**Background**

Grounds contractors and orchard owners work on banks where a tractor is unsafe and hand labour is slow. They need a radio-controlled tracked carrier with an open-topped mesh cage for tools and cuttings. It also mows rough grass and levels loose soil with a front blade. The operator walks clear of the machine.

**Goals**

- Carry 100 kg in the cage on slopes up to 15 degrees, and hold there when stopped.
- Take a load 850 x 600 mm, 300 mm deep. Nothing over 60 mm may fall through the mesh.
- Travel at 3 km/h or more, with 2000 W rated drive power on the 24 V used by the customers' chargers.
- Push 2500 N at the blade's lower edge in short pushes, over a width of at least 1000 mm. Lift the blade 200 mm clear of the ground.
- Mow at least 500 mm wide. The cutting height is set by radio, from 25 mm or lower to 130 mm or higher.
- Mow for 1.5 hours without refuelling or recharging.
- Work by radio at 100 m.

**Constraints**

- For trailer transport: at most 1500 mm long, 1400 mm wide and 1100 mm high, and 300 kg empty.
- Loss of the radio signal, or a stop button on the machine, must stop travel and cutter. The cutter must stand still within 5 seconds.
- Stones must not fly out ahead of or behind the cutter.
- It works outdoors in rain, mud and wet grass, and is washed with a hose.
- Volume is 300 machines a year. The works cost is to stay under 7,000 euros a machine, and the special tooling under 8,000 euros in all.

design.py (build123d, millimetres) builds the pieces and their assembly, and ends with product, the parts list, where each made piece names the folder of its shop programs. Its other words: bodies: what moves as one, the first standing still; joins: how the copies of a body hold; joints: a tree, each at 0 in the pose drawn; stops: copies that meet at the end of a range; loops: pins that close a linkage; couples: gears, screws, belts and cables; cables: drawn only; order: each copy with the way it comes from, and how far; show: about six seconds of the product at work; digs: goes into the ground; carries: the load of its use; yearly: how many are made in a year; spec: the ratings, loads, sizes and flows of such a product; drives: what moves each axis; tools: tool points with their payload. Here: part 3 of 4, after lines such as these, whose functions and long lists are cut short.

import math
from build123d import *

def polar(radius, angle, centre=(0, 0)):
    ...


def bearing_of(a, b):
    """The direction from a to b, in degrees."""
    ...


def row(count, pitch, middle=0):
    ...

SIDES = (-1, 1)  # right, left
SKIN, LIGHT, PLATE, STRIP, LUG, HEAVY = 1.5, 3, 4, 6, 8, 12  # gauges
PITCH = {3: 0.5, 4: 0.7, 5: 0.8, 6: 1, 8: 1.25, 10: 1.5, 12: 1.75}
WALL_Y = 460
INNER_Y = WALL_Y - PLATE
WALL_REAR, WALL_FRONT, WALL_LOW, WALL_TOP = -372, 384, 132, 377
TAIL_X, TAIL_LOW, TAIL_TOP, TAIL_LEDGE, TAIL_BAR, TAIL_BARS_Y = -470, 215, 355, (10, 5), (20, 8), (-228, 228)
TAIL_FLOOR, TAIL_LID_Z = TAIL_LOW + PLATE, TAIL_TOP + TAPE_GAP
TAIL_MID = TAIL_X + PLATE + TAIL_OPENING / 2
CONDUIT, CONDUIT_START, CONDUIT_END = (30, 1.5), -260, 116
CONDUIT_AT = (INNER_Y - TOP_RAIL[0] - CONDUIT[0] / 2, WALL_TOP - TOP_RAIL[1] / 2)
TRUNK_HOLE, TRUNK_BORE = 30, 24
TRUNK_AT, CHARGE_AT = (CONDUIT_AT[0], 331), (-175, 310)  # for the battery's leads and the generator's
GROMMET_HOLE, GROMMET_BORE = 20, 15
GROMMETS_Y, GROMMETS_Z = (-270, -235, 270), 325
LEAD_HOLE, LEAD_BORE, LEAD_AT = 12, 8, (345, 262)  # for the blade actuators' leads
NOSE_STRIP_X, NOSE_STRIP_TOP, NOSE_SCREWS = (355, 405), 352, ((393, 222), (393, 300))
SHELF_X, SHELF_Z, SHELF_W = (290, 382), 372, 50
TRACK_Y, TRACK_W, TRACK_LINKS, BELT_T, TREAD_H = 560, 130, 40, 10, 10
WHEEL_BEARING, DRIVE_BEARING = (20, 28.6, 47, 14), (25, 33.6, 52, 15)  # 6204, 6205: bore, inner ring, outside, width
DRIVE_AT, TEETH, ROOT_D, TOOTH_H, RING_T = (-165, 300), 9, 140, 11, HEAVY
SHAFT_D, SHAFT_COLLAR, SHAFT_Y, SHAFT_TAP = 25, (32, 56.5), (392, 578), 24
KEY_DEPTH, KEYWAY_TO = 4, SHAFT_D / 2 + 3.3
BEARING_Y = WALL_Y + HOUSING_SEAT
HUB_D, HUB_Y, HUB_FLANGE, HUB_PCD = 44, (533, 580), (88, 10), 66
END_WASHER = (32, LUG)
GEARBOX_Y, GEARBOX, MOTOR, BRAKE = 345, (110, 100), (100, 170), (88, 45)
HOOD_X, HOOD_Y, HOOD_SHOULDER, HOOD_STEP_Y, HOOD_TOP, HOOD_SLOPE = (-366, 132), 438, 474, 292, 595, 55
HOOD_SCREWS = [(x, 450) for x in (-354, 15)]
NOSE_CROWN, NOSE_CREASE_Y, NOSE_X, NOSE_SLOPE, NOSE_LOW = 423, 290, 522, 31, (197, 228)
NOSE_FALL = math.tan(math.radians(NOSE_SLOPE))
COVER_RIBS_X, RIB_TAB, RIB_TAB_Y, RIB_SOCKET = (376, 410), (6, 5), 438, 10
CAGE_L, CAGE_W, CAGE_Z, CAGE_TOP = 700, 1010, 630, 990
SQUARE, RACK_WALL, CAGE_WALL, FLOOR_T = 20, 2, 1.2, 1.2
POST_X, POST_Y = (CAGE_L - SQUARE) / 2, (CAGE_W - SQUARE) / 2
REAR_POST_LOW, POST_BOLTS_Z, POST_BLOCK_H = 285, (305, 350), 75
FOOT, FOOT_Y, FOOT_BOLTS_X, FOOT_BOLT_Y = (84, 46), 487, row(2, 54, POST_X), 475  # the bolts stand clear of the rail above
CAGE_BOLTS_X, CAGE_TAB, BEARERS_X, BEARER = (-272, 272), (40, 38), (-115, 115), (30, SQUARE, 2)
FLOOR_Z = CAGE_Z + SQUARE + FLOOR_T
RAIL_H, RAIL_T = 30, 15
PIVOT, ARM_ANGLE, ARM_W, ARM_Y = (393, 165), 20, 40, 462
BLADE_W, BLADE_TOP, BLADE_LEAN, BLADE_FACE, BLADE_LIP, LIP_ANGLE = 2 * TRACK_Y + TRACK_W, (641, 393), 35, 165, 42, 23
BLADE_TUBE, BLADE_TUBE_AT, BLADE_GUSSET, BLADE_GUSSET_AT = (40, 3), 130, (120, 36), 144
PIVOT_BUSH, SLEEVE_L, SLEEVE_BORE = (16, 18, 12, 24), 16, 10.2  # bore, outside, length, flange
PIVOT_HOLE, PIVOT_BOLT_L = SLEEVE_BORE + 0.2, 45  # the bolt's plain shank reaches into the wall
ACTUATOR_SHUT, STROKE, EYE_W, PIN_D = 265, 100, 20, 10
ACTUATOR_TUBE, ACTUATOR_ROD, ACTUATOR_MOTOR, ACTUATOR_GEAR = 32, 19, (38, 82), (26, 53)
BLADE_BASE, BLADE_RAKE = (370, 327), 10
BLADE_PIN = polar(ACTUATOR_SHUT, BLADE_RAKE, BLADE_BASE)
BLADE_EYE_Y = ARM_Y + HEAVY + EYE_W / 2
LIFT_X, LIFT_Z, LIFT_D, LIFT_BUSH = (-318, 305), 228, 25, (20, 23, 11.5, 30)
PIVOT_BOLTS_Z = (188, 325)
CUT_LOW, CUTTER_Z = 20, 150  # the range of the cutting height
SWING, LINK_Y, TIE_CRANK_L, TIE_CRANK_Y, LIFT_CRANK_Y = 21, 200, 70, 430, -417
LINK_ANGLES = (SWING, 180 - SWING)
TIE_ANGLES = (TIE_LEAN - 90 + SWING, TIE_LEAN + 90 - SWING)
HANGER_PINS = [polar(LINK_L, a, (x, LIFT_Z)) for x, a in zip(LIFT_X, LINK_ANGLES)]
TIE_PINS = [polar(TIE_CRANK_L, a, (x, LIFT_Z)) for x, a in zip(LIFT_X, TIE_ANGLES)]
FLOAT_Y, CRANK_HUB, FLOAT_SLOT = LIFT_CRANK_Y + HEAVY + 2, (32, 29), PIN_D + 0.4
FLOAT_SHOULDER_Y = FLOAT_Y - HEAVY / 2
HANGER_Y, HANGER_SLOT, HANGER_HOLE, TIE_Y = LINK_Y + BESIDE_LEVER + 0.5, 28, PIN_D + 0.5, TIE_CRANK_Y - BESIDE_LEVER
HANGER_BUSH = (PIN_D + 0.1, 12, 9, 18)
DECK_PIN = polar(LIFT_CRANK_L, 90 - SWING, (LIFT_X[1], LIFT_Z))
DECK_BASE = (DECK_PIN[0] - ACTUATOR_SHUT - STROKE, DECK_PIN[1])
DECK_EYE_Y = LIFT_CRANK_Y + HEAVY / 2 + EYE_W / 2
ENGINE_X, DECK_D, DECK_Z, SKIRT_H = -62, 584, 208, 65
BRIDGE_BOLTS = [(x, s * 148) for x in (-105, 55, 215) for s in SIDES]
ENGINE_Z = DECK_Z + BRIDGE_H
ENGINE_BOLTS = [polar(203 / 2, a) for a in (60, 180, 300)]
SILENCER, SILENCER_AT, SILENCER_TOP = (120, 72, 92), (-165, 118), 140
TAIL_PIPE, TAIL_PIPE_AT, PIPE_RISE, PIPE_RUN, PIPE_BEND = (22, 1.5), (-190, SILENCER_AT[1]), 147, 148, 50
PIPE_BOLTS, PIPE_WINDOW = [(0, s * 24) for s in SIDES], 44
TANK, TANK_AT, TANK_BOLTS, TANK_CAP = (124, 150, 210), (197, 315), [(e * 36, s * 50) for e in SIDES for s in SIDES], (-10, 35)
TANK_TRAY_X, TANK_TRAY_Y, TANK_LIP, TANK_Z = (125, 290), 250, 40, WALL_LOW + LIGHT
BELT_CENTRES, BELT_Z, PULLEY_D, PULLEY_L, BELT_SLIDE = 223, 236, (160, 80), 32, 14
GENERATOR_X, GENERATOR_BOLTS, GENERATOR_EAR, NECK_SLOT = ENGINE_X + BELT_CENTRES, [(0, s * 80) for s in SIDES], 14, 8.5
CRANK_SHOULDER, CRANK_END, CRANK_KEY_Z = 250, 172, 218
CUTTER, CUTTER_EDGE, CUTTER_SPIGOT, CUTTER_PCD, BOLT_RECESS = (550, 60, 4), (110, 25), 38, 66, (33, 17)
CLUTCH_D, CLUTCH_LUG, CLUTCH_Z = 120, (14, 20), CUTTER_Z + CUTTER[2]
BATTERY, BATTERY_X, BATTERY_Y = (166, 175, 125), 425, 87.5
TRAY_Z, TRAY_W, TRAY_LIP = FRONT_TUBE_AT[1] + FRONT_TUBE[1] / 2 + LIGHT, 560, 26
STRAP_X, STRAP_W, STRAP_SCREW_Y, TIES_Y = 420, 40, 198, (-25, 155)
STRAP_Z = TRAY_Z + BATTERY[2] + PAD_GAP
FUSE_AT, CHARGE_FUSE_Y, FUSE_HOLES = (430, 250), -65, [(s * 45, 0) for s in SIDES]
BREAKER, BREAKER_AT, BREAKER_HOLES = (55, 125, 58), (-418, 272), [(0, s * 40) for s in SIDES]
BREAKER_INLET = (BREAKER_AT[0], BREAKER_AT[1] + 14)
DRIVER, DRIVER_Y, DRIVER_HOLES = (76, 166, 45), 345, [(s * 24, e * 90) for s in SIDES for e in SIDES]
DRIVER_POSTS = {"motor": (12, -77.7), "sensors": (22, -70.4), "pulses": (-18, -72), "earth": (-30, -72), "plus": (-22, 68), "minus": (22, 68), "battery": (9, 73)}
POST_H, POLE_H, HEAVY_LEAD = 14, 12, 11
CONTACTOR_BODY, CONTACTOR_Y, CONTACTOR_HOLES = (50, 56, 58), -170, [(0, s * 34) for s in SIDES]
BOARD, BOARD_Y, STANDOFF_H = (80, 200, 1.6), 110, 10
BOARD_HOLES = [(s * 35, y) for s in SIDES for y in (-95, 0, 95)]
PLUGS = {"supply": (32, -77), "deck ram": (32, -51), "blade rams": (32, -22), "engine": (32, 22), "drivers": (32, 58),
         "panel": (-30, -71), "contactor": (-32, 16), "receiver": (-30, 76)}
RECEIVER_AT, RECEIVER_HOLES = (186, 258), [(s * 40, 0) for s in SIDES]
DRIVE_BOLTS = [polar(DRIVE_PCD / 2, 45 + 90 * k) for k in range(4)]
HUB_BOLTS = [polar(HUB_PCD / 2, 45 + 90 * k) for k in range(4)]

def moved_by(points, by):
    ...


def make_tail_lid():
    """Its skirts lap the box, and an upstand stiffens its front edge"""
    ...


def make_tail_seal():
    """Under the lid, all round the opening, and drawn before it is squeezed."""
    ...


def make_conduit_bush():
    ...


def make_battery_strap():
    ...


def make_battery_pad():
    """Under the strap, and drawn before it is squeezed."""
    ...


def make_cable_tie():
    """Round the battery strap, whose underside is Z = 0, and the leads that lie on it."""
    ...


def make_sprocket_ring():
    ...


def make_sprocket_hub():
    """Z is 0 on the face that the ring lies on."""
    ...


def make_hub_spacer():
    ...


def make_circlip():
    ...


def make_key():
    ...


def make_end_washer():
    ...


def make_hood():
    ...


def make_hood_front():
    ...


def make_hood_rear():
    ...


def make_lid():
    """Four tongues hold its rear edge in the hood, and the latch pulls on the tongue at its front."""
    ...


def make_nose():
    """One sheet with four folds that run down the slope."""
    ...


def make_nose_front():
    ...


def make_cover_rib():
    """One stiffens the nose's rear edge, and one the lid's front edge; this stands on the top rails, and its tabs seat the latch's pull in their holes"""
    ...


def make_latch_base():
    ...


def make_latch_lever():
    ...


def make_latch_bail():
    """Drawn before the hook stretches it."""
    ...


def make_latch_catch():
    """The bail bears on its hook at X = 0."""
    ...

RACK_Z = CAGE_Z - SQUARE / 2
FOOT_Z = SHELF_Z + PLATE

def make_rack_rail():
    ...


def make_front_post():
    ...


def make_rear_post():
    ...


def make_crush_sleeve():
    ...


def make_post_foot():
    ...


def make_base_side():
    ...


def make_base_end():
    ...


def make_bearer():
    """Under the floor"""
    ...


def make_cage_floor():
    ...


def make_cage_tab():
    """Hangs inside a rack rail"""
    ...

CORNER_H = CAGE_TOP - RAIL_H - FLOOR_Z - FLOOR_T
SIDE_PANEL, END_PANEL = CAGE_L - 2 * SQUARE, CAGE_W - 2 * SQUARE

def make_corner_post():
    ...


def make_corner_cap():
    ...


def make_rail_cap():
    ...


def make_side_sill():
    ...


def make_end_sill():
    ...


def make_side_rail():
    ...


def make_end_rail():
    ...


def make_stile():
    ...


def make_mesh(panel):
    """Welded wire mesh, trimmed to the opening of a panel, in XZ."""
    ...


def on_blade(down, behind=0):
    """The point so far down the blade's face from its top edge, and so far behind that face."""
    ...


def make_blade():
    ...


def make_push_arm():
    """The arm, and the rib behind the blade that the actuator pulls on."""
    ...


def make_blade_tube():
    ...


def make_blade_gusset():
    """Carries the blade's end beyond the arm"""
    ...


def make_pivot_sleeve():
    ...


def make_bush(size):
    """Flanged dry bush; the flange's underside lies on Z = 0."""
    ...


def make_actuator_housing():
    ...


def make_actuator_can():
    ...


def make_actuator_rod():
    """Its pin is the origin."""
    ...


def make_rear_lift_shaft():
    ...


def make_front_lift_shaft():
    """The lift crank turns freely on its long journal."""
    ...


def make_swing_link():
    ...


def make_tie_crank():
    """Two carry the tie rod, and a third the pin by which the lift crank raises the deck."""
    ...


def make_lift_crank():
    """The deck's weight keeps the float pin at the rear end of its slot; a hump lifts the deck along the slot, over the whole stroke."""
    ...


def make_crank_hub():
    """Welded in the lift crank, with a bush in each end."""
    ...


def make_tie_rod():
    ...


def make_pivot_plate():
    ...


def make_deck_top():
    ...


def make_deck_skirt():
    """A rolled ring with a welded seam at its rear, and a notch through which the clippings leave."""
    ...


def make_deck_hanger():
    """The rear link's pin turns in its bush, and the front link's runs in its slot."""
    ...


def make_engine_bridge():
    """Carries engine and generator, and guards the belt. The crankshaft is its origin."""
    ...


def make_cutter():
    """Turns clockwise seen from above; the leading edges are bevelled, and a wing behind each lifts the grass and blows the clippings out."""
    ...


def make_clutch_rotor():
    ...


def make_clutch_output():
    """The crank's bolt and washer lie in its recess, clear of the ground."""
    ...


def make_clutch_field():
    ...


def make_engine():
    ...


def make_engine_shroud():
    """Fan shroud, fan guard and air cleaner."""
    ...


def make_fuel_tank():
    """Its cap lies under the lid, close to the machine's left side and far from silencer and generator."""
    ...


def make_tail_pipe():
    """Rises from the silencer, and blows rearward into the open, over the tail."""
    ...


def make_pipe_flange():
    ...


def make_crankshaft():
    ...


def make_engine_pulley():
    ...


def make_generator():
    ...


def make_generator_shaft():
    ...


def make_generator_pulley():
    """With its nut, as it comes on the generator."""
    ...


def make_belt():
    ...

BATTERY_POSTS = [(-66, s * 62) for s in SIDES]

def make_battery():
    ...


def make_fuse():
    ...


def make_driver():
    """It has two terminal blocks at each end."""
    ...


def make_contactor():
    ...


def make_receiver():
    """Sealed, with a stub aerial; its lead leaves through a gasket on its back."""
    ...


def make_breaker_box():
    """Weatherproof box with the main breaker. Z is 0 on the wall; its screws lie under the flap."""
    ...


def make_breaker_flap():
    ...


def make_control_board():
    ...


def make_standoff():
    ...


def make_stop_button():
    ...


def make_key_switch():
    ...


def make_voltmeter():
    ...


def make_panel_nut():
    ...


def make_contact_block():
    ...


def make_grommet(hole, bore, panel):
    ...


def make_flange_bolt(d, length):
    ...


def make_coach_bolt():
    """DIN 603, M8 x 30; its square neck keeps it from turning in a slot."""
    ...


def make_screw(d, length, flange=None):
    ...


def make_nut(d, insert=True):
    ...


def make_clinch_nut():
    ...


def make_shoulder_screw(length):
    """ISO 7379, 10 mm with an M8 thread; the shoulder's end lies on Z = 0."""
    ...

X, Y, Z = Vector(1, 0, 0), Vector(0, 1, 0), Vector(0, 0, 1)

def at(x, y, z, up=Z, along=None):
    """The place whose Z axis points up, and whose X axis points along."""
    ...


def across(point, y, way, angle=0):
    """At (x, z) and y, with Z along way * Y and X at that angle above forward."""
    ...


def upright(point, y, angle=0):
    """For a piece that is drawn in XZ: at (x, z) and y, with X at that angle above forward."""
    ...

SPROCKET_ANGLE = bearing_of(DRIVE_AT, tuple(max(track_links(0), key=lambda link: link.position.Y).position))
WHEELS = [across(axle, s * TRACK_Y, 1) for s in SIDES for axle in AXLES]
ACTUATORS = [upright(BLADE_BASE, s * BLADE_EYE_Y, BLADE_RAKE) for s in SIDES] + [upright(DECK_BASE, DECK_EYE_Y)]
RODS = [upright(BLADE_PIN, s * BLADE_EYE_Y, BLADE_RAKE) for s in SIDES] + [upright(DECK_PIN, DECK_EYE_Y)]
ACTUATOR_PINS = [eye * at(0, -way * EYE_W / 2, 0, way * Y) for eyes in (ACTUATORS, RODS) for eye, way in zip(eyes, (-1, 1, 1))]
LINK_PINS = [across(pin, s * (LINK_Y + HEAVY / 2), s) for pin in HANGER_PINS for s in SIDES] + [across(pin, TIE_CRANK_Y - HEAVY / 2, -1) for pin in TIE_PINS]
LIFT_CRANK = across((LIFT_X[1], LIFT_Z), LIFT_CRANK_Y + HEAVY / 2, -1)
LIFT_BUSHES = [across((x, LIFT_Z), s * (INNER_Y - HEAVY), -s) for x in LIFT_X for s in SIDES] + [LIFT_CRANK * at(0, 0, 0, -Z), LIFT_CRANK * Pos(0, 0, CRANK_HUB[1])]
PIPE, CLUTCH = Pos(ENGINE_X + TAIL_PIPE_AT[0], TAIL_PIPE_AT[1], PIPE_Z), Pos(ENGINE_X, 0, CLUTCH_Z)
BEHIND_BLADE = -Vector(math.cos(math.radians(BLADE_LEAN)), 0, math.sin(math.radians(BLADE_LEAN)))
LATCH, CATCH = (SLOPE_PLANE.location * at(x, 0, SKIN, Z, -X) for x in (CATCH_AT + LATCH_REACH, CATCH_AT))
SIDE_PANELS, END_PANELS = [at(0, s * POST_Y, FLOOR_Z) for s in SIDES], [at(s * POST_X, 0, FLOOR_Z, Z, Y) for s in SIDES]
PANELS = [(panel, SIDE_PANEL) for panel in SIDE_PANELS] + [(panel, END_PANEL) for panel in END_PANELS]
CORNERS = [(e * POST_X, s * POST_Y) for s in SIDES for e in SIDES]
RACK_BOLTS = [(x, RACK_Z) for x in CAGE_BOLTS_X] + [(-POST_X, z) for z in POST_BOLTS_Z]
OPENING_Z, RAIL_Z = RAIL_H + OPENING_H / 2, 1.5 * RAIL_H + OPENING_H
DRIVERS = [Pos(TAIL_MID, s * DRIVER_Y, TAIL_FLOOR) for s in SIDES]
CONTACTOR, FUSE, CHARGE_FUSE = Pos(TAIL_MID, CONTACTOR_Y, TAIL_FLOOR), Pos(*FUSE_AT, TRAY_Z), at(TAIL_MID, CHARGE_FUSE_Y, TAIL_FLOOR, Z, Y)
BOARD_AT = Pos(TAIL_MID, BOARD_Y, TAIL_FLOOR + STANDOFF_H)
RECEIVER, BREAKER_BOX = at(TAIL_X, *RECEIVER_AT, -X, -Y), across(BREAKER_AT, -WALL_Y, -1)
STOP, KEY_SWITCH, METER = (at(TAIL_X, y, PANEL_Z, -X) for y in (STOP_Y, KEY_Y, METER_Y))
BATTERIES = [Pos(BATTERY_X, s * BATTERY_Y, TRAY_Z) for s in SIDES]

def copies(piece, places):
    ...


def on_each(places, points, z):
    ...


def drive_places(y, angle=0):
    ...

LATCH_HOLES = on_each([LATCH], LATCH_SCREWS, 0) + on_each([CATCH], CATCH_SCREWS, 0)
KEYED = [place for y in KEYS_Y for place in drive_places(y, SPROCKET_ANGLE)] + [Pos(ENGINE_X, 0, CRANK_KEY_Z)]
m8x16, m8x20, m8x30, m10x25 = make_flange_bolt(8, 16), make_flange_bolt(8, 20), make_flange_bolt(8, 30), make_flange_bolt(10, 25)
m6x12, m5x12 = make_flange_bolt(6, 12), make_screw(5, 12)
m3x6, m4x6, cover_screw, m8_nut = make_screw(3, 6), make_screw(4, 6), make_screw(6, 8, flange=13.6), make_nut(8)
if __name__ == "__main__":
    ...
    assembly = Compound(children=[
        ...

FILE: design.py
        *copies(make_circlip(), drive_places(BEARING_Y + DRIVE_BEARING[3])),  # Circlip
        *copies(make_hub_spacer(), drive_places(BEARING_Y + DRIVE_BEARING[3])),  # Hub spacer
        *copies(make_sprocket_hub(), drive_places(TRACK_Y - RING_T / 2, SPROCKET_ANGLE)),  # Sprocket hub
        *copies(make_sprocket_ring(), drive_places(TRACK_Y, SPROCKET_ANGLE)),  # Sprocket ring
        *copies(m8x20, on_each(drive_places(TRACK_Y, SPROCKET_ANGLE), HUB_BOLTS, RING_T / 2)),  # Ring bolt
        *copies(m10x25, drive_places(HUB_Y[1] + END_WASHER[1])),  # Shaft bolt
        *[shaft * at(SHAFT_D / 2 - KEY_DEPTH, 0, 0, X, Z) * make_key() for shaft in KEYED],  # Key
        *copies(make_end_washer(), drive_places(HUB_Y[1]) + [at(ENGINE_X, 0, CUTTER_Z + BOLT_RECESS[1], -Z)]),  # End washer

        across((LIFT_X[0], LIFT_Z), 0, 1, LINK_ANGLES[0]) * make_rear_lift_shaft(),  # Rear lift shaft-1
        across((LIFT_X[1], LIFT_Z), 0, 1, LINK_ANGLES[1]) * make_front_lift_shaft(),  # Front lift shaft-1
        *[upright((x, LIFT_Z), s * LINK_Y, angle) * make_swing_link() for x, angle in zip(LIFT_X, LINK_ANGLES) for s in SIDES],  # Swing link
        *[upright((LIFT_X[k], LIFT_Z), y, TIE_ANGLES[k]) * make_tie_crank() for k, y in ((0, TIE_CRANK_Y), (1, TIE_CRANK_Y), (1, FLOAT_Y))],  # Tie crank
        across(TIE_PINS[1], FLOAT_SHOULDER_Y, -1) * make_shoulder_screw(16),  # Float pin-1
        upright((LIFT_X[1], LIFT_Z), LIFT_CRANK_Y, 90 - SWING) * make_lift_crank(),  # Lift crank-1
        LIFT_CRANK * make_crank_hub(),  # Crank hub-1
        upright(TIE_PINS[0], TIE_Y, bearing_of(*TIE_PINS)) * make_tie_rod(),  # Tie rod-1
        *[upright((x, LIFT_Z), s * (INNER_Y - HEAVY / 2)) * make_pivot_plate() for x in LIFT_X for s in SIDES],  # Pivot plate
        *copies(make_bush(LIFT_BUSH), LIFT_BUSHES),  # Lift bush
        *[across((x, z), s * WALL_Y, s) * m8x16 for x in LIFT_X for s in SIDES for z in PIVOT_BOLTS_Z],  # Plate bolt
        *copies(make_shoulder_screw(10), LINK_PINS),  # Link pin

        Pos(ENGINE_X, 0, DECK_Z) * make_deck_top(),  # Deck top-1
        Pos(ENGINE_X, 0, DECK_Z - LIGHT) * make_deck_skirt(),  # Deck skirt-1
        *[Pos(0, s * HANGER_Y, 0) * make_deck_hanger() for s in SIDES],  # Deck hanger
        *[across(HANGER_PINS[0], s * (HANGER_Y - LUG / 2), -s) * make_bush(HANGER_BUSH) for s in SIDES],  # Hanger bush
        Pos(ENGINE_X, 0, DECK_Z) * make_engine_bridge(),  # Engine bridge-1
        *[at(ENGINE_X + x, y, DECK_Z - LIGHT, -Z) * m8x20 for x, y in BRIDGE_BOLTS],  # Bridge bolt
        *[Pos(ENGINE_X + x, y, DECK_Z + PLATE) * m8_nut for x, y in BRIDGE_BOLTS],  # Bridge nut
        Pos(ENGINE_X, 0, ENGINE_Z) * make_engine(),  # Engine-1
        Pos(ENGINE_X, 0, ENGINE_Z) * make_engine_shroud(),  # Engine shroud-1
        Pos(ENGINE_X, 0, ENGINE_Z) * make_crankshaft(),  # Crankshaft-1
        *[at(ENGINE_X + x, y, ENGINE_Z - PLATE, -Z) * m8x20 for x, y in ENGINE_BOLTS],  # Engine bolt
        PIPE * make_tail_pipe(),  # Tail pipe-1
        PIPE * make_pipe_flange(),  # Pipe flange-1
        *copies(m6x12, on_each([PIPE], PIPE_BOLTS, LIGHT)),  # Pipe bolt
        Pos(*TANK_AT, TANK_Z) * make_fuel_tank(),  # Fuel tank-1
        *[at(x, y, WALL_LOW, -Z) * m6x12 for x, y in moved_by(TANK_BOLTS, TANK_AT)],  # Tank bolt
        Pos(ENGINE_X, 0, BELT_Z) * make_engine_pulley(),  # Engine pulley-1
        Pos(GENERATOR_X, 0, ENGINE_Z) * make_generator(),  # Generator-1
        Pos(GENERATOR_X, 0, ENGINE_Z) * make_generator_shaft(),  # Generator shaft-1
        Pos(GENERATOR_X, 0, BELT_Z) * make_generator_pulley(),  # Generator pulley-1
        *[at(GENERATOR_X + x, y, ENGINE_Z - PLATE, -Z) * make_coach_bolt() for x, y in GENERATOR_BOLTS],  # Generator bolt
        *[Pos(GENERATOR_X + x, y, ENGINE_Z + GENERATOR_EAR) * m8_nut for x, y in GENERATOR_BOLTS],  # Generator nut
        Pos(ENGINE_X, 0, BELT_Z) * make_belt(),  # Belt-1
        CLUTCH * make_clutch_field(),  # Clutch field-1
        CLUTCH * make_clutch_rotor(),  # Clutch rotor-1
        CLUTCH * make_clutch_output(),  # Clutch output-1
        Pos(ENGINE_X, 0, CUTTER_Z) * make_cutter(),  # Cutter-1
        *[at(ENGINE_X + s * CUTTER_PCD / 2, 0, CUTTER_Z, -Z) * m8x16 for s in SIDES],  # Cutter bolt
        at(ENGINE_X, 0, CUTTER_Z + BOLT_RECESS[1] - END_WASHER[1], -Z) * m10x25,  # Crank bolt-1

        Pos(0, 0, 0) * make_blade(),  # Blade-1
        *[Pos(0, s * (ARM_Y + HEAVY / 2), 0) * make_push_arm() for s in SIDES],  # Push arm
        upright(on_blade(BLADE_TUBE_AT, PLATE + BLADE_TUBE[0] / 2), 0, BLADE_LEAN) * Rot(0, 0, 90) * make_blade_tube(),  # Blade tube-1
        *[at(x, s * (ARM_Y + HEAVY), z, BEHIND_BLADE, (s * Y).cross(BEHIND_BLADE)) * make_blade_gusset() for x, z in [on_blade(BLADE_GUSSET_AT, PLATE)] for s in SIDES],  # Blade gusset
        *[across(PIVOT, s * (ARM_Y + HEAVY), s) * make_bush(PIVOT_BUSH) for s in SIDES],  # Pivot bush
        *[across(PIVOT, s * WALL_Y, s) * make_pivot_sleeve() for s in SIDES],  # Pivot sleeve
        *[across(PIVOT, s * (WALL_Y + SLEEVE_L), s) * make_flange_bolt(10, PIVOT_BOLT_L) for s in SIDES],  # Pivot bolt
        *[across(PIVOT, s * (INNER_Y - STRIP), -s) * make_nut(10) for s in SIDES],  # Pivot nut
        *copies(make_actuator_housing(), ACTUATORS),  # Actuator housing
        *copies(make_actuator_can(), ACTUATORS),  # Actuator can
        *copies(make_actuator_rod(), RODS),  # Actuator rod
        *copies(make_shoulder_screw(EYE_W), ACTUATOR_PINS),  # Actuator pin

        Pos(0, 0, 0) * make_hood(),  # Hood-1

        Pos(HOOD_X[1] - SKIN / 2, 0, 0) * make_hood_front(),  # Hood front-1
        Pos(HOOD_X[0] + SKIN / 2, 0, 0) * make_hood_rear(),  # Hood rear-1
        *[Pos(x, s * y, WALL_TOP + SKIN) * cover_screw for s in SIDES for x, y in HOOD_SCREWS],  # Hood screw
        Pos(0, 0, 0) * make_lid(),  # Lid-1
        Pos(0, 0, 0) * make_nose(),  # Nose-1
        Pos(NOSE_X - SKIN, 0, 0) * make_nose_front(),  # Nose front-1
        *[Pos(x, 0, min(0, WALL_FRONT - x) * NOSE_FALL) * make_cover_rib() for x in COVER_RIBS_X],  # Cover rib
        *[across(point, s * (INNER_Y + SKIN), s) * cover_screw for s in SIDES for point in NOSE_SCREWS],  # Nose screw
        LATCH * make_latch_base(),  # Latch base-1
        LATCH * make_latch_lever(),  # Latch lever-1
        LATCH * make_latch_bail(),  # Latch bail-1
        CATCH * make_latch_catch(),  # Latch catch-1
        *[place * Pos(0, 0, 1) * m3x6 for place in LATCH_HOLES],  # Latch screw
        *[place * at(0, 0, -SKIN, -Z) * make_clinch_nut() for place in LATCH_HOLES],  # Latch nut
        Pos(0, 0, 0) * make_tail_lid(),  # Tail lid-1
        Pos(TAIL_MID, 0, TAIL_LID_Z) * make_tail_seal(),  # Tail seal-1
        *[Pos(TAIL_MID, y, TAIL_LID_Z + SKIN) * m4x6 for y in TAIL_BARS_Y],  # Tail screw

        *[Pos(0, s * POST_Y, RACK_Z) * make_rack_rail() for s in SIDES],  # Rack rail
        *[at(POST_X, s * POST_Y, (RACK_Z + FOOT_Z) / 2, X, Z) * make_front_post() for s in SIDES],  # Front post
        *[at(-POST_X, s * POST_Y, (RACK_Z + REAR_POST_LOW) / 2, -X, Z) * make_rear_post() for s in SIDES],  # Rear post
        *[across(bolt, s * (POST_Y - SQUARE / 2), s) * make_crush_sleeve() for s in SIDES for bolt in RACK_BOLTS],  # Crush sleeve
        *[at(POST_X, s * POST_Y, SHELF_Z, Z, s * X) * make_post_foot() for s in SIDES],  # Post foot
        *[Pos(x, s * FOOT_BOLT_Y, FOOT_Z) * make_flange_bolt(8, 12) for s in SIDES for x in FOOT_BOLTS_X],  # Foot bolt
        *[across((-POST_X, z), s * CAGE_W / 2, s) * m8x30 for s in SIDES for z in POST_BOLTS_Z],  # Post bolt
        *[at(0, s * POST_Y, CAGE_Z + SQUARE / 2, s * Y) * make_base_side() for s in SIDES],  # Base side
        *[at(s * POST_X, 0, CAGE_Z + SQUARE / 2, s * X) * make_base_end() for s in SIDES],  # Base end
        *[at(x, 0, CAGE_Z + SQUARE / 2, Z, Y) * make_bearer() for x in BEARERS_X],  # Bearer
        Pos(0, 0, CAGE_Z + SQUARE) * make_cage_floor(),  # Cage floor-1
        *[Pos(x, s * (POST_Y - (SQUARE + LIGHT) / 2), RACK_Z) * make_cage_tab() for s in SIDES for x in CAGE_BOLTS_X],  # Cage tab
        *[at(x, y, FLOOR_Z + CORNER_H / 2, X, Z) * make_corner_post() for x, y in CORNERS],  # Corner post
        *[Pos(x, y, FLOOR_Z + CORNER_H) * make_corner_cap() for x, y in CORNERS],  # Corner cap
        *copies(make_side_sill(), on_each(SIDE_PANELS, [(0, 0)], RAIL_H / 2)),  # Side sill
        *copies(make_end_sill(), on_each(END_PANELS, [(0, 0)], RAIL_H / 2)),  # End sill
        *copies(make_side_rail(), on_each(SIDE_PANELS, [(0, 0)], RAIL_Z)),  # Side rail
        *copies(make_end_rail(), on_each(END_PANELS, [(0, 0)], RAIL_Z)),  # End rail
        *copies(make_stile(), [panel * at(e * (long - RAIL_H) / 2, 0, OPENING_Z, X, Z) for panel, long in PANELS for e in SIDES]),  # Stile
        *copies(make_rail_cap(), [panel * Pos(e * (long - RAIL_H) / 2, 0, RAIL_Z) * Rot(0, e * 45, 0) for panel, long in PANELS for e in SIDES]),  # Rail cap
        *copies(make_mesh(SIDE_PANEL), on_each(SIDE_PANELS, [(0, 0)], OPENING_Z)),  # Side mesh
        *copies(make_mesh(END_PANEL), on_each(END_PANELS, [(0, 0)], OPENING_Z)),  # End mesh
        *[across((x, RACK_Z), s * CAGE_W / 2, s) * make_screw(8, 35) for s in SIDES for x in CAGE_BOLTS_X],  # Cage screw
        *[across((x, RACK_Z), s * (CAGE_W / 2 - SQUARE - LIGHT), -s) * m8_nut for s in SIDES for x in CAGE_BOLTS_X],  # Cage nut

        *copies(make_battery(), BATTERIES),  # Battery
        Pos(STRAP_X, 0, TRAY_Z) * make_battery_strap(),  # Battery strap-1
        *[Pos(STRAP_X, s * BATTERY_Y, STRAP_Z) * make_battery_pad() for s in SIDES],  # Battery pad
        *[Pos(STRAP_X, s * STRAP_SCREW_Y, TRAY_Z + PLATE) * make_flange_bolt(6, 16) for s in SIDES],  # Strap bolt
        *[at(STRAP_X, s * STRAP_SCREW_Y, TRAY_Z - LIGHT, -Z) * make_nut(6) for s in SIDES],  # Strap nut
        *[Pos(STRAP_X, y, STRAP_Z) * make_cable_tie() for y in TIES_Y],  # Cable tie
        FUSE * make_fuse(),  # Main fuse-1
        *copies(m5x12, on_each([FUSE], FUSE_HOLES, 2)),  # Fuse screw
        *[FUSE * at(x, y, -LIGHT, -Z) * make_nut(5) for x, y in FUSE_HOLES],  # Fuse nut
        CHARGE_FUSE * make_fuse(),  # Charge fuse-1
        *copies(make_screw(5, 8), on_each([CHARGE_FUSE], FUSE_HOLES, 2)),  # Charge fuse screw
        BREAKER_BOX * make_breaker_box(),  # Breaker box-1
        BREAKER_BOX * make_breaker_flap(),  # Breaker flap-1
        *copies(m4x6, on_each([BREAKER_BOX], BREAKER_HOLES, 2)),  # Breaker screw
        CONTACTOR * make_contactor(),  # Contactor-1
        *copies(make_driver(), DRIVERS),  # Motor driver
        RECEIVER * make_receiver(),  # Receiver-1
        *copies(m4x6, on_each(DRIVERS, DRIVER_HOLES, 2) + on_each([CONTACTOR], CONTACTOR_HOLES, 2) + on_each([RECEIVER], RECEIVER_HOLES, 2)),  # Case screw
        BOARD_AT * make_control_board(),  # Control board-1
        *copies(make_standoff(), on_each([BOARD_AT], BOARD_HOLES, -STANDOFF_H)),  # Standoff
        *copies(m3x6, on_each([BOARD_AT], BOARD_HOLES, BOARD[2])),  # Board screw
        STOP * make_stop_button(),  # Stop button-1
        STOP * make_panel_nut(),  # Stop nut-1
        STOP * make_contact_block(),  # Stop contacts-1
        KEY_SWITCH * make_key_switch(),  # Key switch-1
        KEY_SWITCH * make_panel_nut(),  # Key nut-1
        KEY_SWITCH * make_contact_block(),  # Key contacts-1
        METER * make_voltmeter(),  # Voltmeter-1
        METER * make_panel_nut(),  # Voltmeter nut-1
        *[at(WALL_REAR, y, GROMMETS_Z, -X) * make_grommet(GROMMET_HOLE, GROMMET_BORE, LIGHT) for y in GROMMETS_Y],  # Bulkhead grommet
        *[across(LEAD_AT, s * WALL_Y, s) * make_grommet(LEAD_HOLE, LEAD_BORE, PLATE) for s in SIDES],  # Wall grommet
        *[at(WALL_REAR, y, z, -X) * make_grommet(TRUNK_HOLE, TRUNK_BORE, LIGHT) for y, z in (TRUNK_AT, CHARGE_AT)],  # Trunk grommet
        across(BREAKER_INLET, -WALL_Y, -1) * make_grommet(TRUNK_HOLE, TRUNK_BORE, PLATE),  # Breaker grommet-1
        *[at(x, *CONDUIT_AT, way * X) * make_conduit_bush() for x, way in zip((CONDUIT_START, CONDUIT_END), SIDES)],  # Conduit bush
    ])


# ---------------------------------------------------------------- product

def of(piece, *numbers):
    return [f"{piece}-{n}" for n in numbers]


def first(piece, count):
    return of(piece, *range(1, count + 1))


def each(number, *pieces):
    return [f"{piece}-{number}" for piece in pieces]


def made(material, finish, *names):
    return {name: {"folder": name.lower().replace(" ", "_"), "material": material, "finish": finish} for name in names}


def bought(title, *names):
    return {name: {"bought": title, "finish": "steel" if "BEARING" in title else ZINC} for name in names}


def unit(title, **parts):
    """The parts of one bought unit, each as (material, finish, grams, threads...)."""
    return {name.replace("_", " "): {"bought": title, "material": material, "finish": finish, "grams": grams, **({"threads": threads} if threads else {})}
            for name, (material, finish, grams, *threads) in parts.items()}


def thread(d, start, end, xy=(0, 0), male=False, pitch=None):
    return {"male": male, "d": d, "pitch": pitch or PITCH[d], "from": [*xy, start], "to": [*xy, end]}


def flange_bolts(d, length, grams, *names):
    cut = thread(d, -max(2 * PITCH[d], length - 2 * d - 6 if length > 30 else 0), -length, male=True)
    return {name: {"bought": f"serrated hex flange bolt M{d} x {length}, class 8.8, zinc plated, DIN 6921, with locking patch", "material": "steel, class 8.8",
                   "finish": "zinc steel", "grams": grams, "threads": [cut]} for name in names}


def shoulder_screw(length, grams):
    return {"bought": f"shoulder screw 10 x {length}, M8, ISO 7379, 12.9, with locking patch", "material": "alloy steel 12.9", "finish": "blackened steel", "grams": grams,
            "threads": [thread(8, -2.8, -13, male=True)]}


def soft(title, grams, material="rubber", finish="black rubber"):
    return {"bought": title, "material": material, "finish": finish, "grams": grams, "flexible": True}


S235, S355, DC01, STAINLESS, C45 = "mild steel S235", "structural steel S355", "steel DC01", "stainless steel 304", "steel C45"
BLACK, SILVER, YELLOW, ZINC, ALU = "#1c1d21 paint", "#c3c8d2 paint", "#d9a21b paint", "zinc steel", "aluminium"
TOGGLE_LATCH = "toggle latch 60 x 20, spring wire bail, zinc steel, 300 N, with catch plate"
BARREL = thread(22, -1, -15, male=True, pitch=1.5)
PANEL_NUT = ("PA6", "black plastic", 3, thread(22, -PLATE, -PLATE - 6, pitch=1.5))

PIECES = {
    **made(S235, BLACK, "Bulkhead", "Tail tray", "Tail ledge", "Tail bar", "Front tube", "Conduit", "Battery tray", "Post shelf", "Shelf gusset", "Post block",
           "Beam gusset", "Tension plate", "Battery strap", "Rack rail", "Front post", "Rear post", "Crush sleeve", "Post foot",
           "Deck top", "Deck skirt", "Deck hanger", "Engine bridge", "Chassis sill", "Cross tube", "Tank tray"),
    **made(S355, BLACK, "Right wall", "Left wall", "Nose strip", "Top rail", "Wall rib", "Right beam", "Left beam", "Inner cheek", "Blade boss", "Deck boss",
           "Blade", "Blade tube", "Blade gusset", "Push arm", "Rear lift shaft", "Front lift shaft", "Swing link", "Tie crank", "Lift crank", "Crank hub"),
    **made(S235, ZINC, "Tension fork", "Fork pad", "Tie rod", "Pivot plate", "Hub spacer", "Flap strip"),
    **made("rubber EPDM", "black rubber", "Flap"),
    **made(S355, ZINC, "End washer"),
    **made(C45, BLACK, "Sprocket ring"),
    **made("cast iron", BLACK, "Bearing housing"),
    **made(C45, ZINC, "Axle", "Pivot sleeve"),
    **made(C45, "blackened steel", "Drive shaft", "Sprocket hub"),
    **{name: {"folder": "wheel", "material": "cast iron", "finish": YELLOW} for name in ("Idler", "Road wheel")},
    **made("wear steel 450 HB", BLACK, "Cutter"),
    **made(DC01, SILVER, "Hood", "Hood front", "Hood rear", "Lid", "Nose", "Nose front", "Cover rib"),
    **made(DC01, BLACK, "Tail lid"),
    **made(STAINLESS, "stainless steel", "Base side", "Base end", "Bearer", "Cage floor", "Cage tab", "Corner post", "Corner cap", "Side sill", "End sill",
           "Side rail", "End rail", "Stile", "Rail cap", "Tail pipe", "Pipe flange"),
    **made("FR4", "green plastic", "Control board"),
    **unit("welded wire mesh 50 x 50 x 3, stainless steel 304, trimmed to 600 x 279", Side_mesh=(STAINLESS, "stainless steel", 385)),
    **unit("welded wire mesh 50 x 50 x 3, stainless steel 304, trimmed to 910 x 279", End_mesh=(STAINLESS, "stainless steel", 585)),
    **unit("rubber track 130 x 52.5 x 40 with steel cords and inserts", Track=("rubber", "#26262b rubber", 7500)),
    **unit("brushless gear motor 24 V 1000 W 3000 rpm, 25:1, right-angle, hollow output 25, with Hall sensors and spring brake 4 N m",
           Gearbox=("aluminium A380", ALU, 4100, *[thread(8, 0, -20, xy) for xy in DRIVE_BOLTS]), Gearbox_output=("steel", "steel", 400),
           Track_motor=("aluminium 6063-T6", "black paint", 4300), Track_brake=("steel", "black paint", 1200)),
    **unit("linear actuator 24 V 50 W, 2500 N, stroke 100, 6 mm/s, self-locking lead screw, end switches, IP66",
           Actuator_housing=("aluminium A380", ALU, 650), Actuator_can=("steel", "#2c3440 paint", 80),
           Actuator_rod=(STAINLESS, "stainless steel", 280)),
    **unit("petrol engine 224 cc four-stroke, vertical shaft 25 mm, 4.5 kW, with silencer, spark arrester, pulse pump, fuel valve that shuts without current and low-oil switch",
           Engine=("aluminium A380", ALU, 12000, *[thread(8, 0, 22, xy) for xy in ENGINE_BOLTS],
                   *[thread(6, SILENCER_TOP, SILENCER_TOP - 12, xy) for xy in moved_by(PIPE_BOLTS, TAIL_PIPE_AT)]),
           Engine_shroud=("PP", "black plastic", 1300), Crankshaft=("steel", "steel", 640, thread(10, CRANK_END - ENGINE_Z, CRANK_END - ENGINE_Z + 30))),
    **unit("petrol tank 3.5 l, fluorinated HDPE, with vented cap, pick-up pipe and four M6 inserts",
           Fuel_tank=("HDPE", "black plastic", 600, *[thread(6, 0, 12, xy) for xy in TANK_BOLTS])),
    **unit("electromagnetic mower clutch-brake 24 V 40 W, 40 N m, spring brake 8 N m, bore 25 with keyway, with blade flange",
           Clutch_field=("steel", ZINC, 1200), Clutch_rotor=("steel", ZINC, 850),
           Clutch_output=("steel", ZINC, 1100, *[thread(8, 0, HUB_FLANGE[1], (s * CUTTER_PCD / 2, 0)) for s in SIDES])),
    **unit("starter-generator 28 V 2000 W with regulator and A pulley 80",
           Generator=("aluminium A380", ALU, 5200), Generator_shaft=("steel", "steel", 150), Generator_pulley=("steel", ZINC, 500)),
    **unit("V-belt pulley A 160, one groove, bore 25 with keyway, cast iron", Engine_pulley=("cast iron", "blackened steel", 1750)),
    "Belt": soft("cogged V-belt AX, 13 x 8, inside length 800", 87),  # its cogs are left off
    **unit(TOGGLE_LATCH, Latch_base=("steel", ZINC, 7), Latch_lever=("steel", ZINC, 7), Latch_catch=("steel", ZINC, 3)),
    "Latch bail": soft(TOGGLE_LATCH, 1.1, "spring steel", ZINC),
    **unit("sealed lead battery 12 V 26 Ah, 166 x 175 x 125", Battery=("ABS", "black plastic", 8000)),
    **unit("bolt-down fuse 32 V 200 A in a covered holder", Main_fuse=("PA6-GF30", "black plastic", 110)),
    **unit("bolt-down fuse 32 V 100 A in a covered holder", Charge_fuse=("PA6-GF30", "black plastic", 110)),
    **unit("DC circuit breaker with two linked poles, 200 A and 10 A, in a weatherproof box with a clear flap, IP65",
           Breaker_box=("ABS", "#c9d2d8 plastic", 420), Breaker_flap=("PC", "#7f9db3 plastic", 25)),
    **unit("DC contactor 250 A, coil 24 V 8 W", Contactor=("PA6-GF30", "black plastic", 430)),
    **unit("brushless motor driver 24 V, 50 A rated, 100 A peak, Hall, pulse and enable inputs, brake switch with a supply of its own", Motor_driver=("aluminium 6063-T6", ALU, 650)),
    **unit("radio receiver 2.4 GHz, 5 V, 8 channels on one PPM line, fail-safe, range 200 m, IP65", Receiver=("ABS", "black plastic", 60)),
    **unit("latching mushroom stop button for a 22 mm hole, IP65, two NC contacts 10 A",
           Stop_button=("PA6", "red plastic", 30, BARREL), Stop_nut=PANEL_NUT, Stop_contacts=("PA6", "black plastic", 30)),
    **unit("on-off key switch for a 22 mm hole, IP65, one contact 10 A", Key_switch=("zinc", "chrome", 45, BARREL), Key_nut=PANEL_NUT, Key_contacts=("PA6", "black plastic", 20)),
    **unit("panel voltmeter 22 mm, 6 to 60 V", Voltmeter=("PC", "black plastic", 18, BARREL), Voltmeter_nut=PANEL_NUT),
    **unit("brass board pillar M3, 10 high, with a stud of 4",
           Standoff=("brass", "brass", 2, thread(3, 0, -PLATE, male=True), thread(3, STANDOFF_H, STANDOFF_H - 7))),
    "Bulkhead grommet": soft("push-in rubber grommet, hole 20, bore 15, panel 3", 2),
    "Wall grommet": soft("push-in rubber grommet, hole 12, bore 8, panel 4", 1),
    "Trunk grommet": soft("push-in rubber grommet, hole 30, bore 24, panel 3", 3),
    "Breaker grommet": soft("push-in rubber grommet, hole 30, bore 24, panel 4", 3),
    "Conduit bush": soft("push-in rubber end bush for tube 30 x 1.5, bore 23", 2),
    "Battery pad": soft("self-adhesive EPDM foam pad 30 x 100 x 6", 3, "foam"),
    "Tail seal": soft("self-adhesive EPDM foam tape 8 x 5, 2020 long", 10, "foam"),
    "Cable tie": soft("nylon cable tie 4.8 x 200, trimmed", 1, "PA6", "black plastic"),
    **unit("flanged composite bush 20 x 23 x 11.5, flange 30", Lift_bush=("steel-backed PTFE", "bronze", 12)),
    **unit("flanged polymer bush 10 x 12 x 9, flange 18", Hanger_bush=("PA6", "black plastic", 0.6)),
    **unit("flanged composite bush 16 x 18 x 12, flange 24", Pivot_bush=("steel-backed PTFE", "bronze", 6)),
    **unit("parallel key DIN6885 A 8 x 7 x 40, steel C45", Key=(C45, "steel", 17)),
    "Circlip": soft("bore circlip DIN 472 52 x 2, groove 55 x 2.15", 9, "spring steel", "blackened steel"),
    "Axle circlip": soft("shaft circlip DIN 471 20 x 1.2, groove 19 x 1.3", 1.3, "spring steel", "blackened steel"),
    **bought("BEARING 6204", "Wheel bearing inner", "Wheel bearing outer"),  # sealed, 2RS
    **bought("BEARING 6205", "Drive bearing inner", "Drive bearing outer"),  # sealed, 2RS
    **bought("ISO4017 M12x90", "Tension screw"),
    **bought("ISO4032 M12", "Tension nut"),
    **bought("ISO7040 M10", "Pivot nut"),
    **bought("ISO7040 M8", "Bridge nut", "Cage nut", "Generator nut"),
    **bought("ISO7380 M8x35", "Cage screw"),
    **bought("ISO7040 M6", "Strap nut"),
    **bought("ISO7040 M5", "Fuse nut"),
    **bought("CLINCH M3", "Latch nut"),
    **bought("ISO7380 M5x12", "Fuse screw", "Flap screw"),  # the flaps' are set with thread locker
    **bought("ISO7380 M5x8", "Charge fuse screw"),  # set with thread locker
    **bought("ISO7045 M4x6", "Case screw", "Tail screw", "Breaker screw"),  # set with thread locker
    **bought("ISO7045 M3x6", "Board screw", "Latch screw"),  # set with thread locker
    **{name: {"bought": "flanged button screw M6 x 8, ISO 7380-2, with locking patch", "material": "steel, class 10.9", "finish": ZINC, "grams": 3.6,
              "threads": [thread(6, 0, -8, male=True)]} for name in ("Hood screw", "Nose screw")},
    **unit("coach bolt M8 x 30, class 8.8, zinc plated, DIN 603", Generator_bolt=("steel, class 8.8", ZINC, 18, thread(8, -8, -30, male=True))),
    **flange_bolts(6, 12, 7, "Pipe bolt", "Tank bolt"),
    **flange_bolts(6, 16, 8, "Strap bolt"),
    **flange_bolts(8, 12, 14, "Foot bolt"),
    **flange_bolts(8, 16, 16, "Plate bolt", "Cutter bolt"),
    **flange_bolts(8, 20, 17, "Bridge bolt", "Engine bolt", "Ring bolt"),
    **flange_bolts(8, 30, 20, "Housing bolt", "Post bolt"),
    **flange_bolts(10, 20, 28, "Axle bolt"),
    **flange_bolts(10, 25, 30, "Shaft bolt", "Crank bolt"),
    **flange_bolts(10, PIVOT_BOLT_L, 42, "Pivot bolt"),
    "Link pin": shoulder_screw(10, 21),
    "Float pin": shoulder_screw(16, 25),
    "Actuator pin": shoulder_screw(EYE_W, 27),
}

HANDS = [(1, -1, "right"), (2, 1, "left")]  # the number of a side's copies, its sign and its name
WHEEL_NAMES = [f"{hand} {name}" for _, _, hand in HANDS for name in ("rear idler", "rear wheel", "front wheel", "front idler")]
WHEEL_COPIES = ["Idler-1", "Road wheel-1", "Road wheel-2", "Idler-2", "Idler-3", "Road wheel-3", "Road wheel-4", "Idler-4"]
ACTUATOR_NAMES = ("right", "left", "deck")

BODIES = {
    "frame": ["Right wall-1"],
    **{f"{hand} sprocket": each(n, "Gearbox output", "Drive shaft", "Drive bearing inner", "Hub spacer", "Sprocket hub", "Sprocket ring", "Shaft bolt", "End washer")
       + of("Key", n, n + 2) + of("Ring bolt", *range(4 * n - 3, 4 * n + 1)) for n, _, hand in HANDS},
    **{name: [copy] + of("Wheel bearing outer", 2 * k + 1, 2 * k + 2) for k, (name, copy) in enumerate(zip(WHEEL_NAMES, WHEEL_COPIES))},
    "blade": each(1, "Blade", "Blade tube") + first("Push arm", 2) + first("Blade gusset", 2) + first("Pivot bush", 2) + of("Actuator pin", 4, 5),
    **{f"{name} actuator": each(k + 1, "Actuator housing", "Actuator can") for k, name in enumerate(ACTUATOR_NAMES)},
    **{f"{name} rod": each(k + 1, "Actuator rod") for k, name in enumerate(ACTUATOR_NAMES)},
    "rear shaft": each(1, "Rear lift shaft", "Tie crank") + of("Swing link", 1, 2) + of("Link pin", 1, 2, 5),
    "front shaft": each(1, "Front lift shaft", "Float pin") + of("Tie crank", 2, 3) + of("Swing link", 3, 4) + of("Link pin", 3, 4, 6),
    "lift crank": each(1, "Lift crank", "Crank hub") + of("Lift bush", 5, 6) + ["Actuator pin-6"],
    "tie rod": ["Tie rod-1"],
    "deck": each(1, "Deck top", "Deck skirt", "Engine bridge", "Engine", "Engine shroud", "Tail pipe", "Pipe flange", "Clutch field", "Generator", "Belt")
    + [copy for n in (1, 2) for copy in each(n, "Deck hanger", "Hanger bush", "Generator bolt", "Generator nut", "Pipe bolt")]
    + first("Bridge bolt", 6) + first("Bridge nut", 6) + first("Engine bolt", 3),
    "crankshaft": each(1, "Crankshaft", "Engine pulley", "Clutch rotor", "Crank bolt") + ["Key-5", "End washer-3"],
    "cutter": each(1, "Clutch output", "Cutter") + first("Cutter bolt", 2),
    "generator": each(1, "Generator shaft", "Generator pulley"),
}


def joined(how, copy, *others):
    return [[copy, other, how] for other in others]


def side_joins(n, hand):
    wall, beam = f"{hand.title()} wall-1", f"{hand.title()} beam-1"
    return [
        *joined("weld", wall, *each(1, "Bulkhead", "Tail tray", "Tail ledge"), beam,
                *each(n, "Top rail", "Nose strip", "Post shelf", "Shelf gusset", "Post block", "Blade boss", "Beam gusset")),
        *[join for rib in of("Wall rib", 2 * n - 1, 2 * n) for join in joined("weld", rib, wall, f"Top rail-{n}")],
        *joined("weld", f"Tail bar-{n}", "Tail tray-1", "Tail ledge-1"),
        *joined("weld", f"Tension fork-{n}", f"Fork pad-{n}"),
        *joined("weld", beam, *each(n, "Inner cheek", "Beam gusset", "Tension plate")),
        *joined("weld", f"Inner cheek-{n}", f"Tension plate-{n}", "Bulkhead-1"),
        *joined("weld", f"Chassis sill-{n}", wall, beam, f"Inner cheek-{n}", "Bulkhead-1", "Cross tube-1"),
        *joined("weld", f"Nose strip-{n}", f"Blade boss-{n}", "Front tube-1"),
        *joined("weld", f"Post shelf-{n}", f"Shelf gusset-{n}"),
        *joined("weld", f"Rack rail-{n}", *each(n, "Front post", "Rear post"), *of("Crush sleeve", 4 * n - 3, 4 * n - 2)),
        *joined("weld", f"Rear post-{n}", *of("Crush sleeve", 4 * n - 1, 4 * n)),
        *joined("weld", f"Front post-{n}", f"Post foot-{n}"),
        *joined("weld", f"Push arm-{n}", "Blade-1", "Blade tube-1"),
        *joined("weld", f"Blade gusset-{n}", "Blade-1", f"Push arm-{n}"),
        *joined("weld", f"Base side-{n}", *first("Base end", 2), *first("Bearer", 2), "Cage floor-1", *of("Cage tab", 2 * n - 1, 2 * n)),
        *joined("weld", "Cage floor-1", *each(n, "Base end", "Bearer")),
        *joined("press", f"Pivot bush-{n}", f"Push arm-{n}"),
        *joined("press", f"Hanger bush-{n}", f"Deck hanger-{n}"),
        *joined("press", f"Lift bush-{n + 4}", "Crank hub-1"),
        *joined("press", f"Drive bearing inner-{n}", f"Drive shaft-{n}"),
    ]


# Each cage panel: its kind, its number, its stiles and caps, and the corner posts that it stands between.
CAGE_PANELS = [("Side", 1, (1, 2), (1, 2)), ("Side", 2, (3, 4), (3, 4)), ("End", 1, (5, 6), (1, 3)), ("End", 2, (7, 8), (2, 4))]


def panel_joins(kind, n, ends, posts):
    sill, rail = each(n, f"{kind} sill", f"{kind} rail")
    return [*joined("weld", f"{kind} mesh-{n}", sill, rail, *of("Stile", *ends)), *joined("weld", rail, *of("Rail cap", *ends)), [sill, "Cage floor-1", "weld"],
            *[join for e, p in zip(ends, posts) for join in joined("weld", f"Stile-{e}", sill, rail, f"Corner post-{p}")]]


# The chassis, lift, deck, blade and rack are MIG welded; the covers, the cage and the tail pipe are TIG welded.
JOINS = [
    *[join for n, _, hand in HANDS for join in side_joins(n, hand)],
    *[join for panel in CAGE_PANELS for join in panel_joins(*panel)],
    *[join for n in range(1, 5) for join in joined("weld", f"Corner post-{n}", "Cage floor-1", f"Corner cap-{n}")],
    *joined("weld", "Bulkhead-1", "Tail tray-1", "Tail ledge-1"),
    ["Front tube-1", "Battery tray-1", "weld"], ["Top rail-2", "Conduit-1", "weld"], ["Right wall-1", "Deck boss-1", "weld"],
    *joined("weld", "Tank tray-1", "Cross tube-1", "Left wall-1"),
    *joined("weld", "Rear lift shaft-1", *of("Swing link", 1, 2), "Tie crank-1"),
    *joined("weld", "Front lift shaft-1", *of("Swing link", 3, 4), *of("Tie crank", 2, 3)),
    ["Lift crank-1", "Crank hub-1", "weld"], ["Tail pipe-1", "Pipe flange-1", "weld"],
    *joined("weld", "Deck top-1", "Deck skirt-1", *first("Deck hanger", 2)),
    *joined("weld", "Hood-1", "Hood front-1", "Hood rear-1"),
    *joined("weld", "Nose-1", "Nose front-1", "Cover rib-2"), ["Lid-1", "Cover rib-1", "weld"], ["Blade-1", "Blade tube-1", "weld"],
    *joined("press", "Nose-1", *of("Latch nut", 1, 2)), *joined("press", "Lid-1", *of("Latch nut", 3, 4)),
    *joined("snap", "Bulkhead-1", *first("Bulkhead grommet", 3), *first("Trunk grommet", 2)),
    *joined("snap", "Right wall-1", "Wall grommet-1", "Breaker grommet-1"), ["Left wall-1", "Wall grommet-2", "snap"],
    *joined("press", "Conduit-1", *first("Conduit bush", 2)),
    ["Tail lid-1", "Tail seal-1", "glue"], *joined("glue", "Battery strap-1", *first("Battery pad", 2)), *joined("tie", "Battery strap-1", *first("Cable tie", 2)),
    *[[f"Lift bush-{n}", f"Pivot plate-{n}", "press"] for n in range(1, 5)],  # all bushes are sold oversize for an H7 bore, and drawn as fitted
    *[join for k, copy in enumerate(WHEEL_COPIES) for join in joined("press", copy, *of("Wheel bearing outer", 2 * k + 1, 2 * k + 2))],
]


def point(xz, y=0):
    return [xz[0], y, xz[1]]


def hinge(name, on, where, axis=(0, 1, 0), moves=None, **more):
    return {"name": name, "type": "hinge", "on": on, "moves": moves or name, "at": where, "axis": list(axis), **more}


def ram(name, where, angle, travel):
    return {"name": f"{name} ram", "type": "slide", "on": f"{name} actuator", "moves": f"{name} rod", "at": where, "axis": point(polar(1, angle)), "range": travel}


def corner_angle(a, b, opposite):
    """The angle between a triangle's sides a and b."""
    return math.degrees(math.acos((a * a + b * b - opposite * opposite) / (2 * a * b)))


BLADE_LEVERS = math.dist(PIVOT, BLADE_BASE), math.dist(PIVOT, BLADE_PIN)
BLADE_DROP = corner_angle(*BLADE_LEVERS, ACTUATOR_SHUT + STROKE) - corner_angle(*BLADE_LEVERS, ACTUATOR_SHUT)

JOINTS = [
    *[hinge(f"{hand} sprocket", "frame", point(DRIVE_AT, s * TRACK_Y)) for _, s, hand in HANDS],
    *[hinge(name, "frame", list(place.position)) for name, place in zip(WHEEL_NAMES, WHEELS)],
    hinge("blade", "frame", point(PIVOT), range=[0, BLADE_DROP]),
    *[hinge(f"{hand} actuator", "frame", point(BLADE_BASE, s * BLADE_EYE_Y)) for _, s, hand in HANDS],
    *[ram(hand, point(BLADE_PIN, s * BLADE_EYE_Y), BLADE_RAKE, [0, STROKE]) for _, s, hand in HANDS],
    hinge("rear shaft", "frame", [LIFT_X[0], 0, LIFT_Z]),
    hinge("front shaft", "frame", [LIFT_X[1], 0, LIFT_Z]),
    hinge("float", "front shaft", [LIFT_X[1], LIFT_CRANK_Y, LIFT_Z], (0, -1, 0), "lift crank", range=[0, 2 * SWING], after={"deck ram": -STROKE}),
    hinge("tie rod", "front shaft", point(TIE_PINS[1], TIE_Y)),
    hinge("deck", "rear shaft", point(HANGER_PINS[0])),
    hinge("deck actuator", "frame", point(DECK_BASE, DECK_EYE_Y)),
    ram("deck", point(DECK_PIN, DECK_EYE_Y), 0, [-STROKE, 0]),
    hinge("crankshaft", "deck", [ENGINE_X, 0, BELT_Z], (0, 0, -1)),
    hinge("cutter", "crankshaft", [ENGINE_X, 0, CLUTCH_Z], (0, 0, -1), holds_by=["Clutch output-1", "Clutch rotor-1"]),  # the clutch's slip
    hinge("generator", "deck", [GENERATOR_X, 0, BELT_Z], (0, 0, -1)),
]

STOPS = [{"joint": "float", "at": end, "between": ["Lift crank-1", "Float pin-1"]} for end in (0, 2 * SWING)]

LOOPS = [
    *[{"between": [f"{hand} rod", "blade"], "at": point(BLADE_PIN, s * BLADE_EYE_Y), "axis": [0, 1, 0]} for _, s, hand in HANDS],
    {"between": ["deck rod", "lift crank"], "at": point(DECK_PIN, DECK_EYE_Y), "axis": [0, 1, 0]},
    {"between": ["tie rod", "rear shaft"], "at": point(TIE_PINS[0], TIE_Y), "axis": [0, 1, 0]},
    {"between": ["deck", "front shaft"], "type": "slot", "at": point(HANGER_PINS[1]), "axis": [0, 1, 0], "along": [1, 0, 0]},
]

COUPLES = [
    *[{"follows": WHEEL_NAMES[k], "drive": f"{hand} sprocket", "between": [WHEEL_COPIES[k], f"Sprocket ring-{n}"], "belt": f"Track-{n}"}
      for n, _, hand in HANDS for k in range(4 * n - 4, 4 * n)],
    {"follows": "generator", "drive": "crankshaft", "between": ["Generator pulley-1", "Engine pulley-1"], "belt": "Belt-1"},
]

# The engine turns the generator, and through the clutch the cutter, at 2800 rpm with 12 N m; the controller only switches them, and they have no entry here
# The actuators have no brake: their lead screws lock themselves
# The blade's entry names the right actuator, and rates both together at their shortest lever
DRIVES = [
    *[{"joint": f"{hand} sprocket", "by": each(n, "Gearbox", "Gearbox output"), "rated": 70, "peak": 140, "speed": 720, "brake": True} for n, _, hand in HANDS],
    {"joint": "blade", "by": each(1, "Actuator housing", "Actuator rod"), "rated": 700, "peak": 700, "speed": 2.1, "brake": True},
    {"joint": "deck ram", "by": each(3, "Actuator housing", "Actuator rod"), "rated": 2500, "peak": 2500, "speed": 6, "brake": True},
]


# ---------------------------------------------------------------- cables
# 24 V main rail: two 12 V 26 Ah batteries in series, 200 A fuse, 200 A breaker, 250 A contactor; 90 A rated and 187 A peak, 35 mm2. A branch to each driver, 16 mm2.
# Charging: the starter-generator, 28 V 70 A, joins the rail between breaker and contactor through its own 100 A fuse; 16 mm2.
#   When the contactor opens it stays on the batteries, and is parted from the drivers. It cranks only on the start signal, and the breaker isolates it.
# 24 V control rail: from the breaker's 10 A pole through the key switch; 4.6 A, 2.5 mm2. It feeds the voltmeter and the 5 V converter.
# 24 V safe rail: the control rail behind both contacts of the stop button. It feeds all relay coils, and charges the drivers' capacitors through a resistor.
# 24 V run rail: the safe rail behind a relay that drops when the radio is lost. It feeds the contactor's coil (0.35 A), the drivers' enable inputs,
#   both track brakes (1 A each), the fuel valve (0.3 A), and by a relay each the cutter's clutch (1.7 A) and the start signal.
#   Without it the drives are cut, tracks and cutter are braked and the fuel is shut off; a broken lead does the same. A further relay's rest contact earths the ignition.
# 5 V rail: the board's converter, 0.5 A, for the microcontroller and the receiver.
# Track motors, 45 A rated and 90 A peak: each on its driver by 3 x 6 mm2; Hall sensors and brake by an 8-core cable. Drivers: speed pulses and run rail from the board.
# Actuators, 2.1 A each, with their own end switches: fed from behind the contactor by a 10 A fuse, reversed by relays, each with a resettable 2.6 A fuse; 2 x 1 mm2.
# Engine: ignition, start, fuel valve and clutch by a 5-core cable; the low-oil switch earths the ignition inside the engine.
# Fuel: an NBR hose 5 x 9 with a filter and clips, from the tank's pick-up to the engine's pump.
# The leads end in crimped lugs under boots or in screw-locked plugs, no two alike, and are sealed in their grommets with mastic; these are left off

def lead(d, finish, *corners):
    """A cable by its corners (x, y, z, and a body if not the frame), each rounded to a radius of over three diameters."""
    spots, bodies = [Vector(corner[:3]) for corner in corners], [corner[3] if len(corner) > 3 else "frame" for corner in corners]
    ways = [(b - a).normalized() for a, b in zip(spots, spots[1:])]
    through = [(bodies[0], spots[0], ways[0])]
    for k in range(1, len(spots) - 1):
        back = 3.2 * d * math.tan(math.radians(ways[k - 1].get_angle(ways[k]) / 2)) + 0.5
        through += [(bodies[k], spots[k] - ways[k - 1] * back, ways[k - 1]), (bodies[k], spots[k] + ways[k] * back, ways[k])]
    through.append((bodies[-1], spots[-1], ways[-1]))
    return {"d": d, "finish": finish, "through": [[body, list(spot), list(way)] for body, spot, way in through]}


def along_conduit(dy, dz, turn_x):
    """From ahead of the conduit, through it and the bulkhead's grommet, to the turn in the tail."""
    y, high, low = CONDUIT_AT[0] + dy, CONDUIT_AT[1] + dz, TRUNK_AT[1] + dz
    return [(CONDUIT_END + 110, y, high), (CONDUIT_START - 20, y, high), (WALL_REAR + 22, y, low), (turn_x, y, low)]

def to_plug(name, z):
    """Down from that height into a socket of the board."""
    x, y, mouth = (BOARD_AT * Pos(*PLUGS[name], BOARD[2] + 9)).position
    return [(x, y, z), (x, y, mouth)]


def driver_post(s, post, z):
    return (TAIL_MID + DRIVER_POSTS[post][0], s * (DRIVER_Y + DRIVER_POSTS[post][1]), z)


RED, DARK = "red rubber", "black rubber"
POST_TOP, POLE_X, POLE_Z = TAIL_FLOOR + DRIVER[2] + POST_H, BATTERY_X + BATTERY_POSTS[0][0], TRAY_Z + BATTERY[2] + POLE_H
POLE_Y = [BATTERY_Y + y for _, y in BATTERY_POSTS]
FUSE_IN, FUSE_OUT, FUSE_Z = *row(2, 50, FUSE_AT[0]), TRAY_Z + 34
CHARGE_OUT, CHARGE_IN, CHARGE_Z = *row(2, 50, CHARGE_FUSE_Y), TAIL_FLOOR + 34
APART = HEAVY_LEAD / 2 + 0.1
(OUTLET_X, INLET_X), BREAKER_Y, BREAKER_Z = row(2, 2 * APART, BREAKER_INLET[0]), -WALL_Y - 3, BREAKER_INLET[1]
ON_STRAP = STRAP_Z + PLATE
STUD_IN, STUD_OUT, STUD_Z = *row(2, 28, CONTACTOR_Y), TAIL_FLOOR + CONTACTOR_BODY[2] + POST_H
REGULATOR_Y, REGULATOR_Z = -35, ENGINE_Z + 124
MOTOR_BOX = DRIVE_AT[0] + GEARBOX[0] / 2 + 40, DRIVE_AT[1] + MOTOR[0] / 2 + 8


def motor_leads(s):
    gland, (x, z) = s * GROMMETS_Y[2], MOTOR_BOX
    return [
        *[lead(d, DARK, driver_post(s, post, POST_TOP), driver_post(s, post, GROMMETS_Z), (WALL_REAR + 45, gland + s * dy, GROMMETS_Z), (-250, s * (315 + 3 * dy), 400),
               (x, s * (GEARBOX_Y + 3 * dy), 400), (x, s * (GEARBOX_Y + 3 * dy), z)) for d, post, dy in ((9, "motor", -2.7), (5, "sensors", 4.6))],
        lead(4, DARK, (x + 22, s * GEARBOX_Y, z - 4), (x + 90, s * GEARBOX_Y, z + 14), (x + 152, s * GEARBOX_Y, z + 14), (x + 152, s * GEARBOX_Y, DRIVE_AT[1] + BRAKE[0] / 2)),
    ]


def blade_lead(s, hand, inside):
    eye, body = ACTUATORS[s > 0], f"{hand} actuator"
    outside = [(*(eye * Pos(x, 0, -17)).position, body) for x in (ACTUATOR_GEAR[0], 4)] + [(LEAD_AT[0], s * BLADE_EYE_Y, LEAD_AT[1])]
    return lead(5, DARK, *outside, *inside, *along_conduit(-8.3, -2.6 * s, -393), *to_plug("blade rams", TRUNK_AT[1] - 2.6 * s))
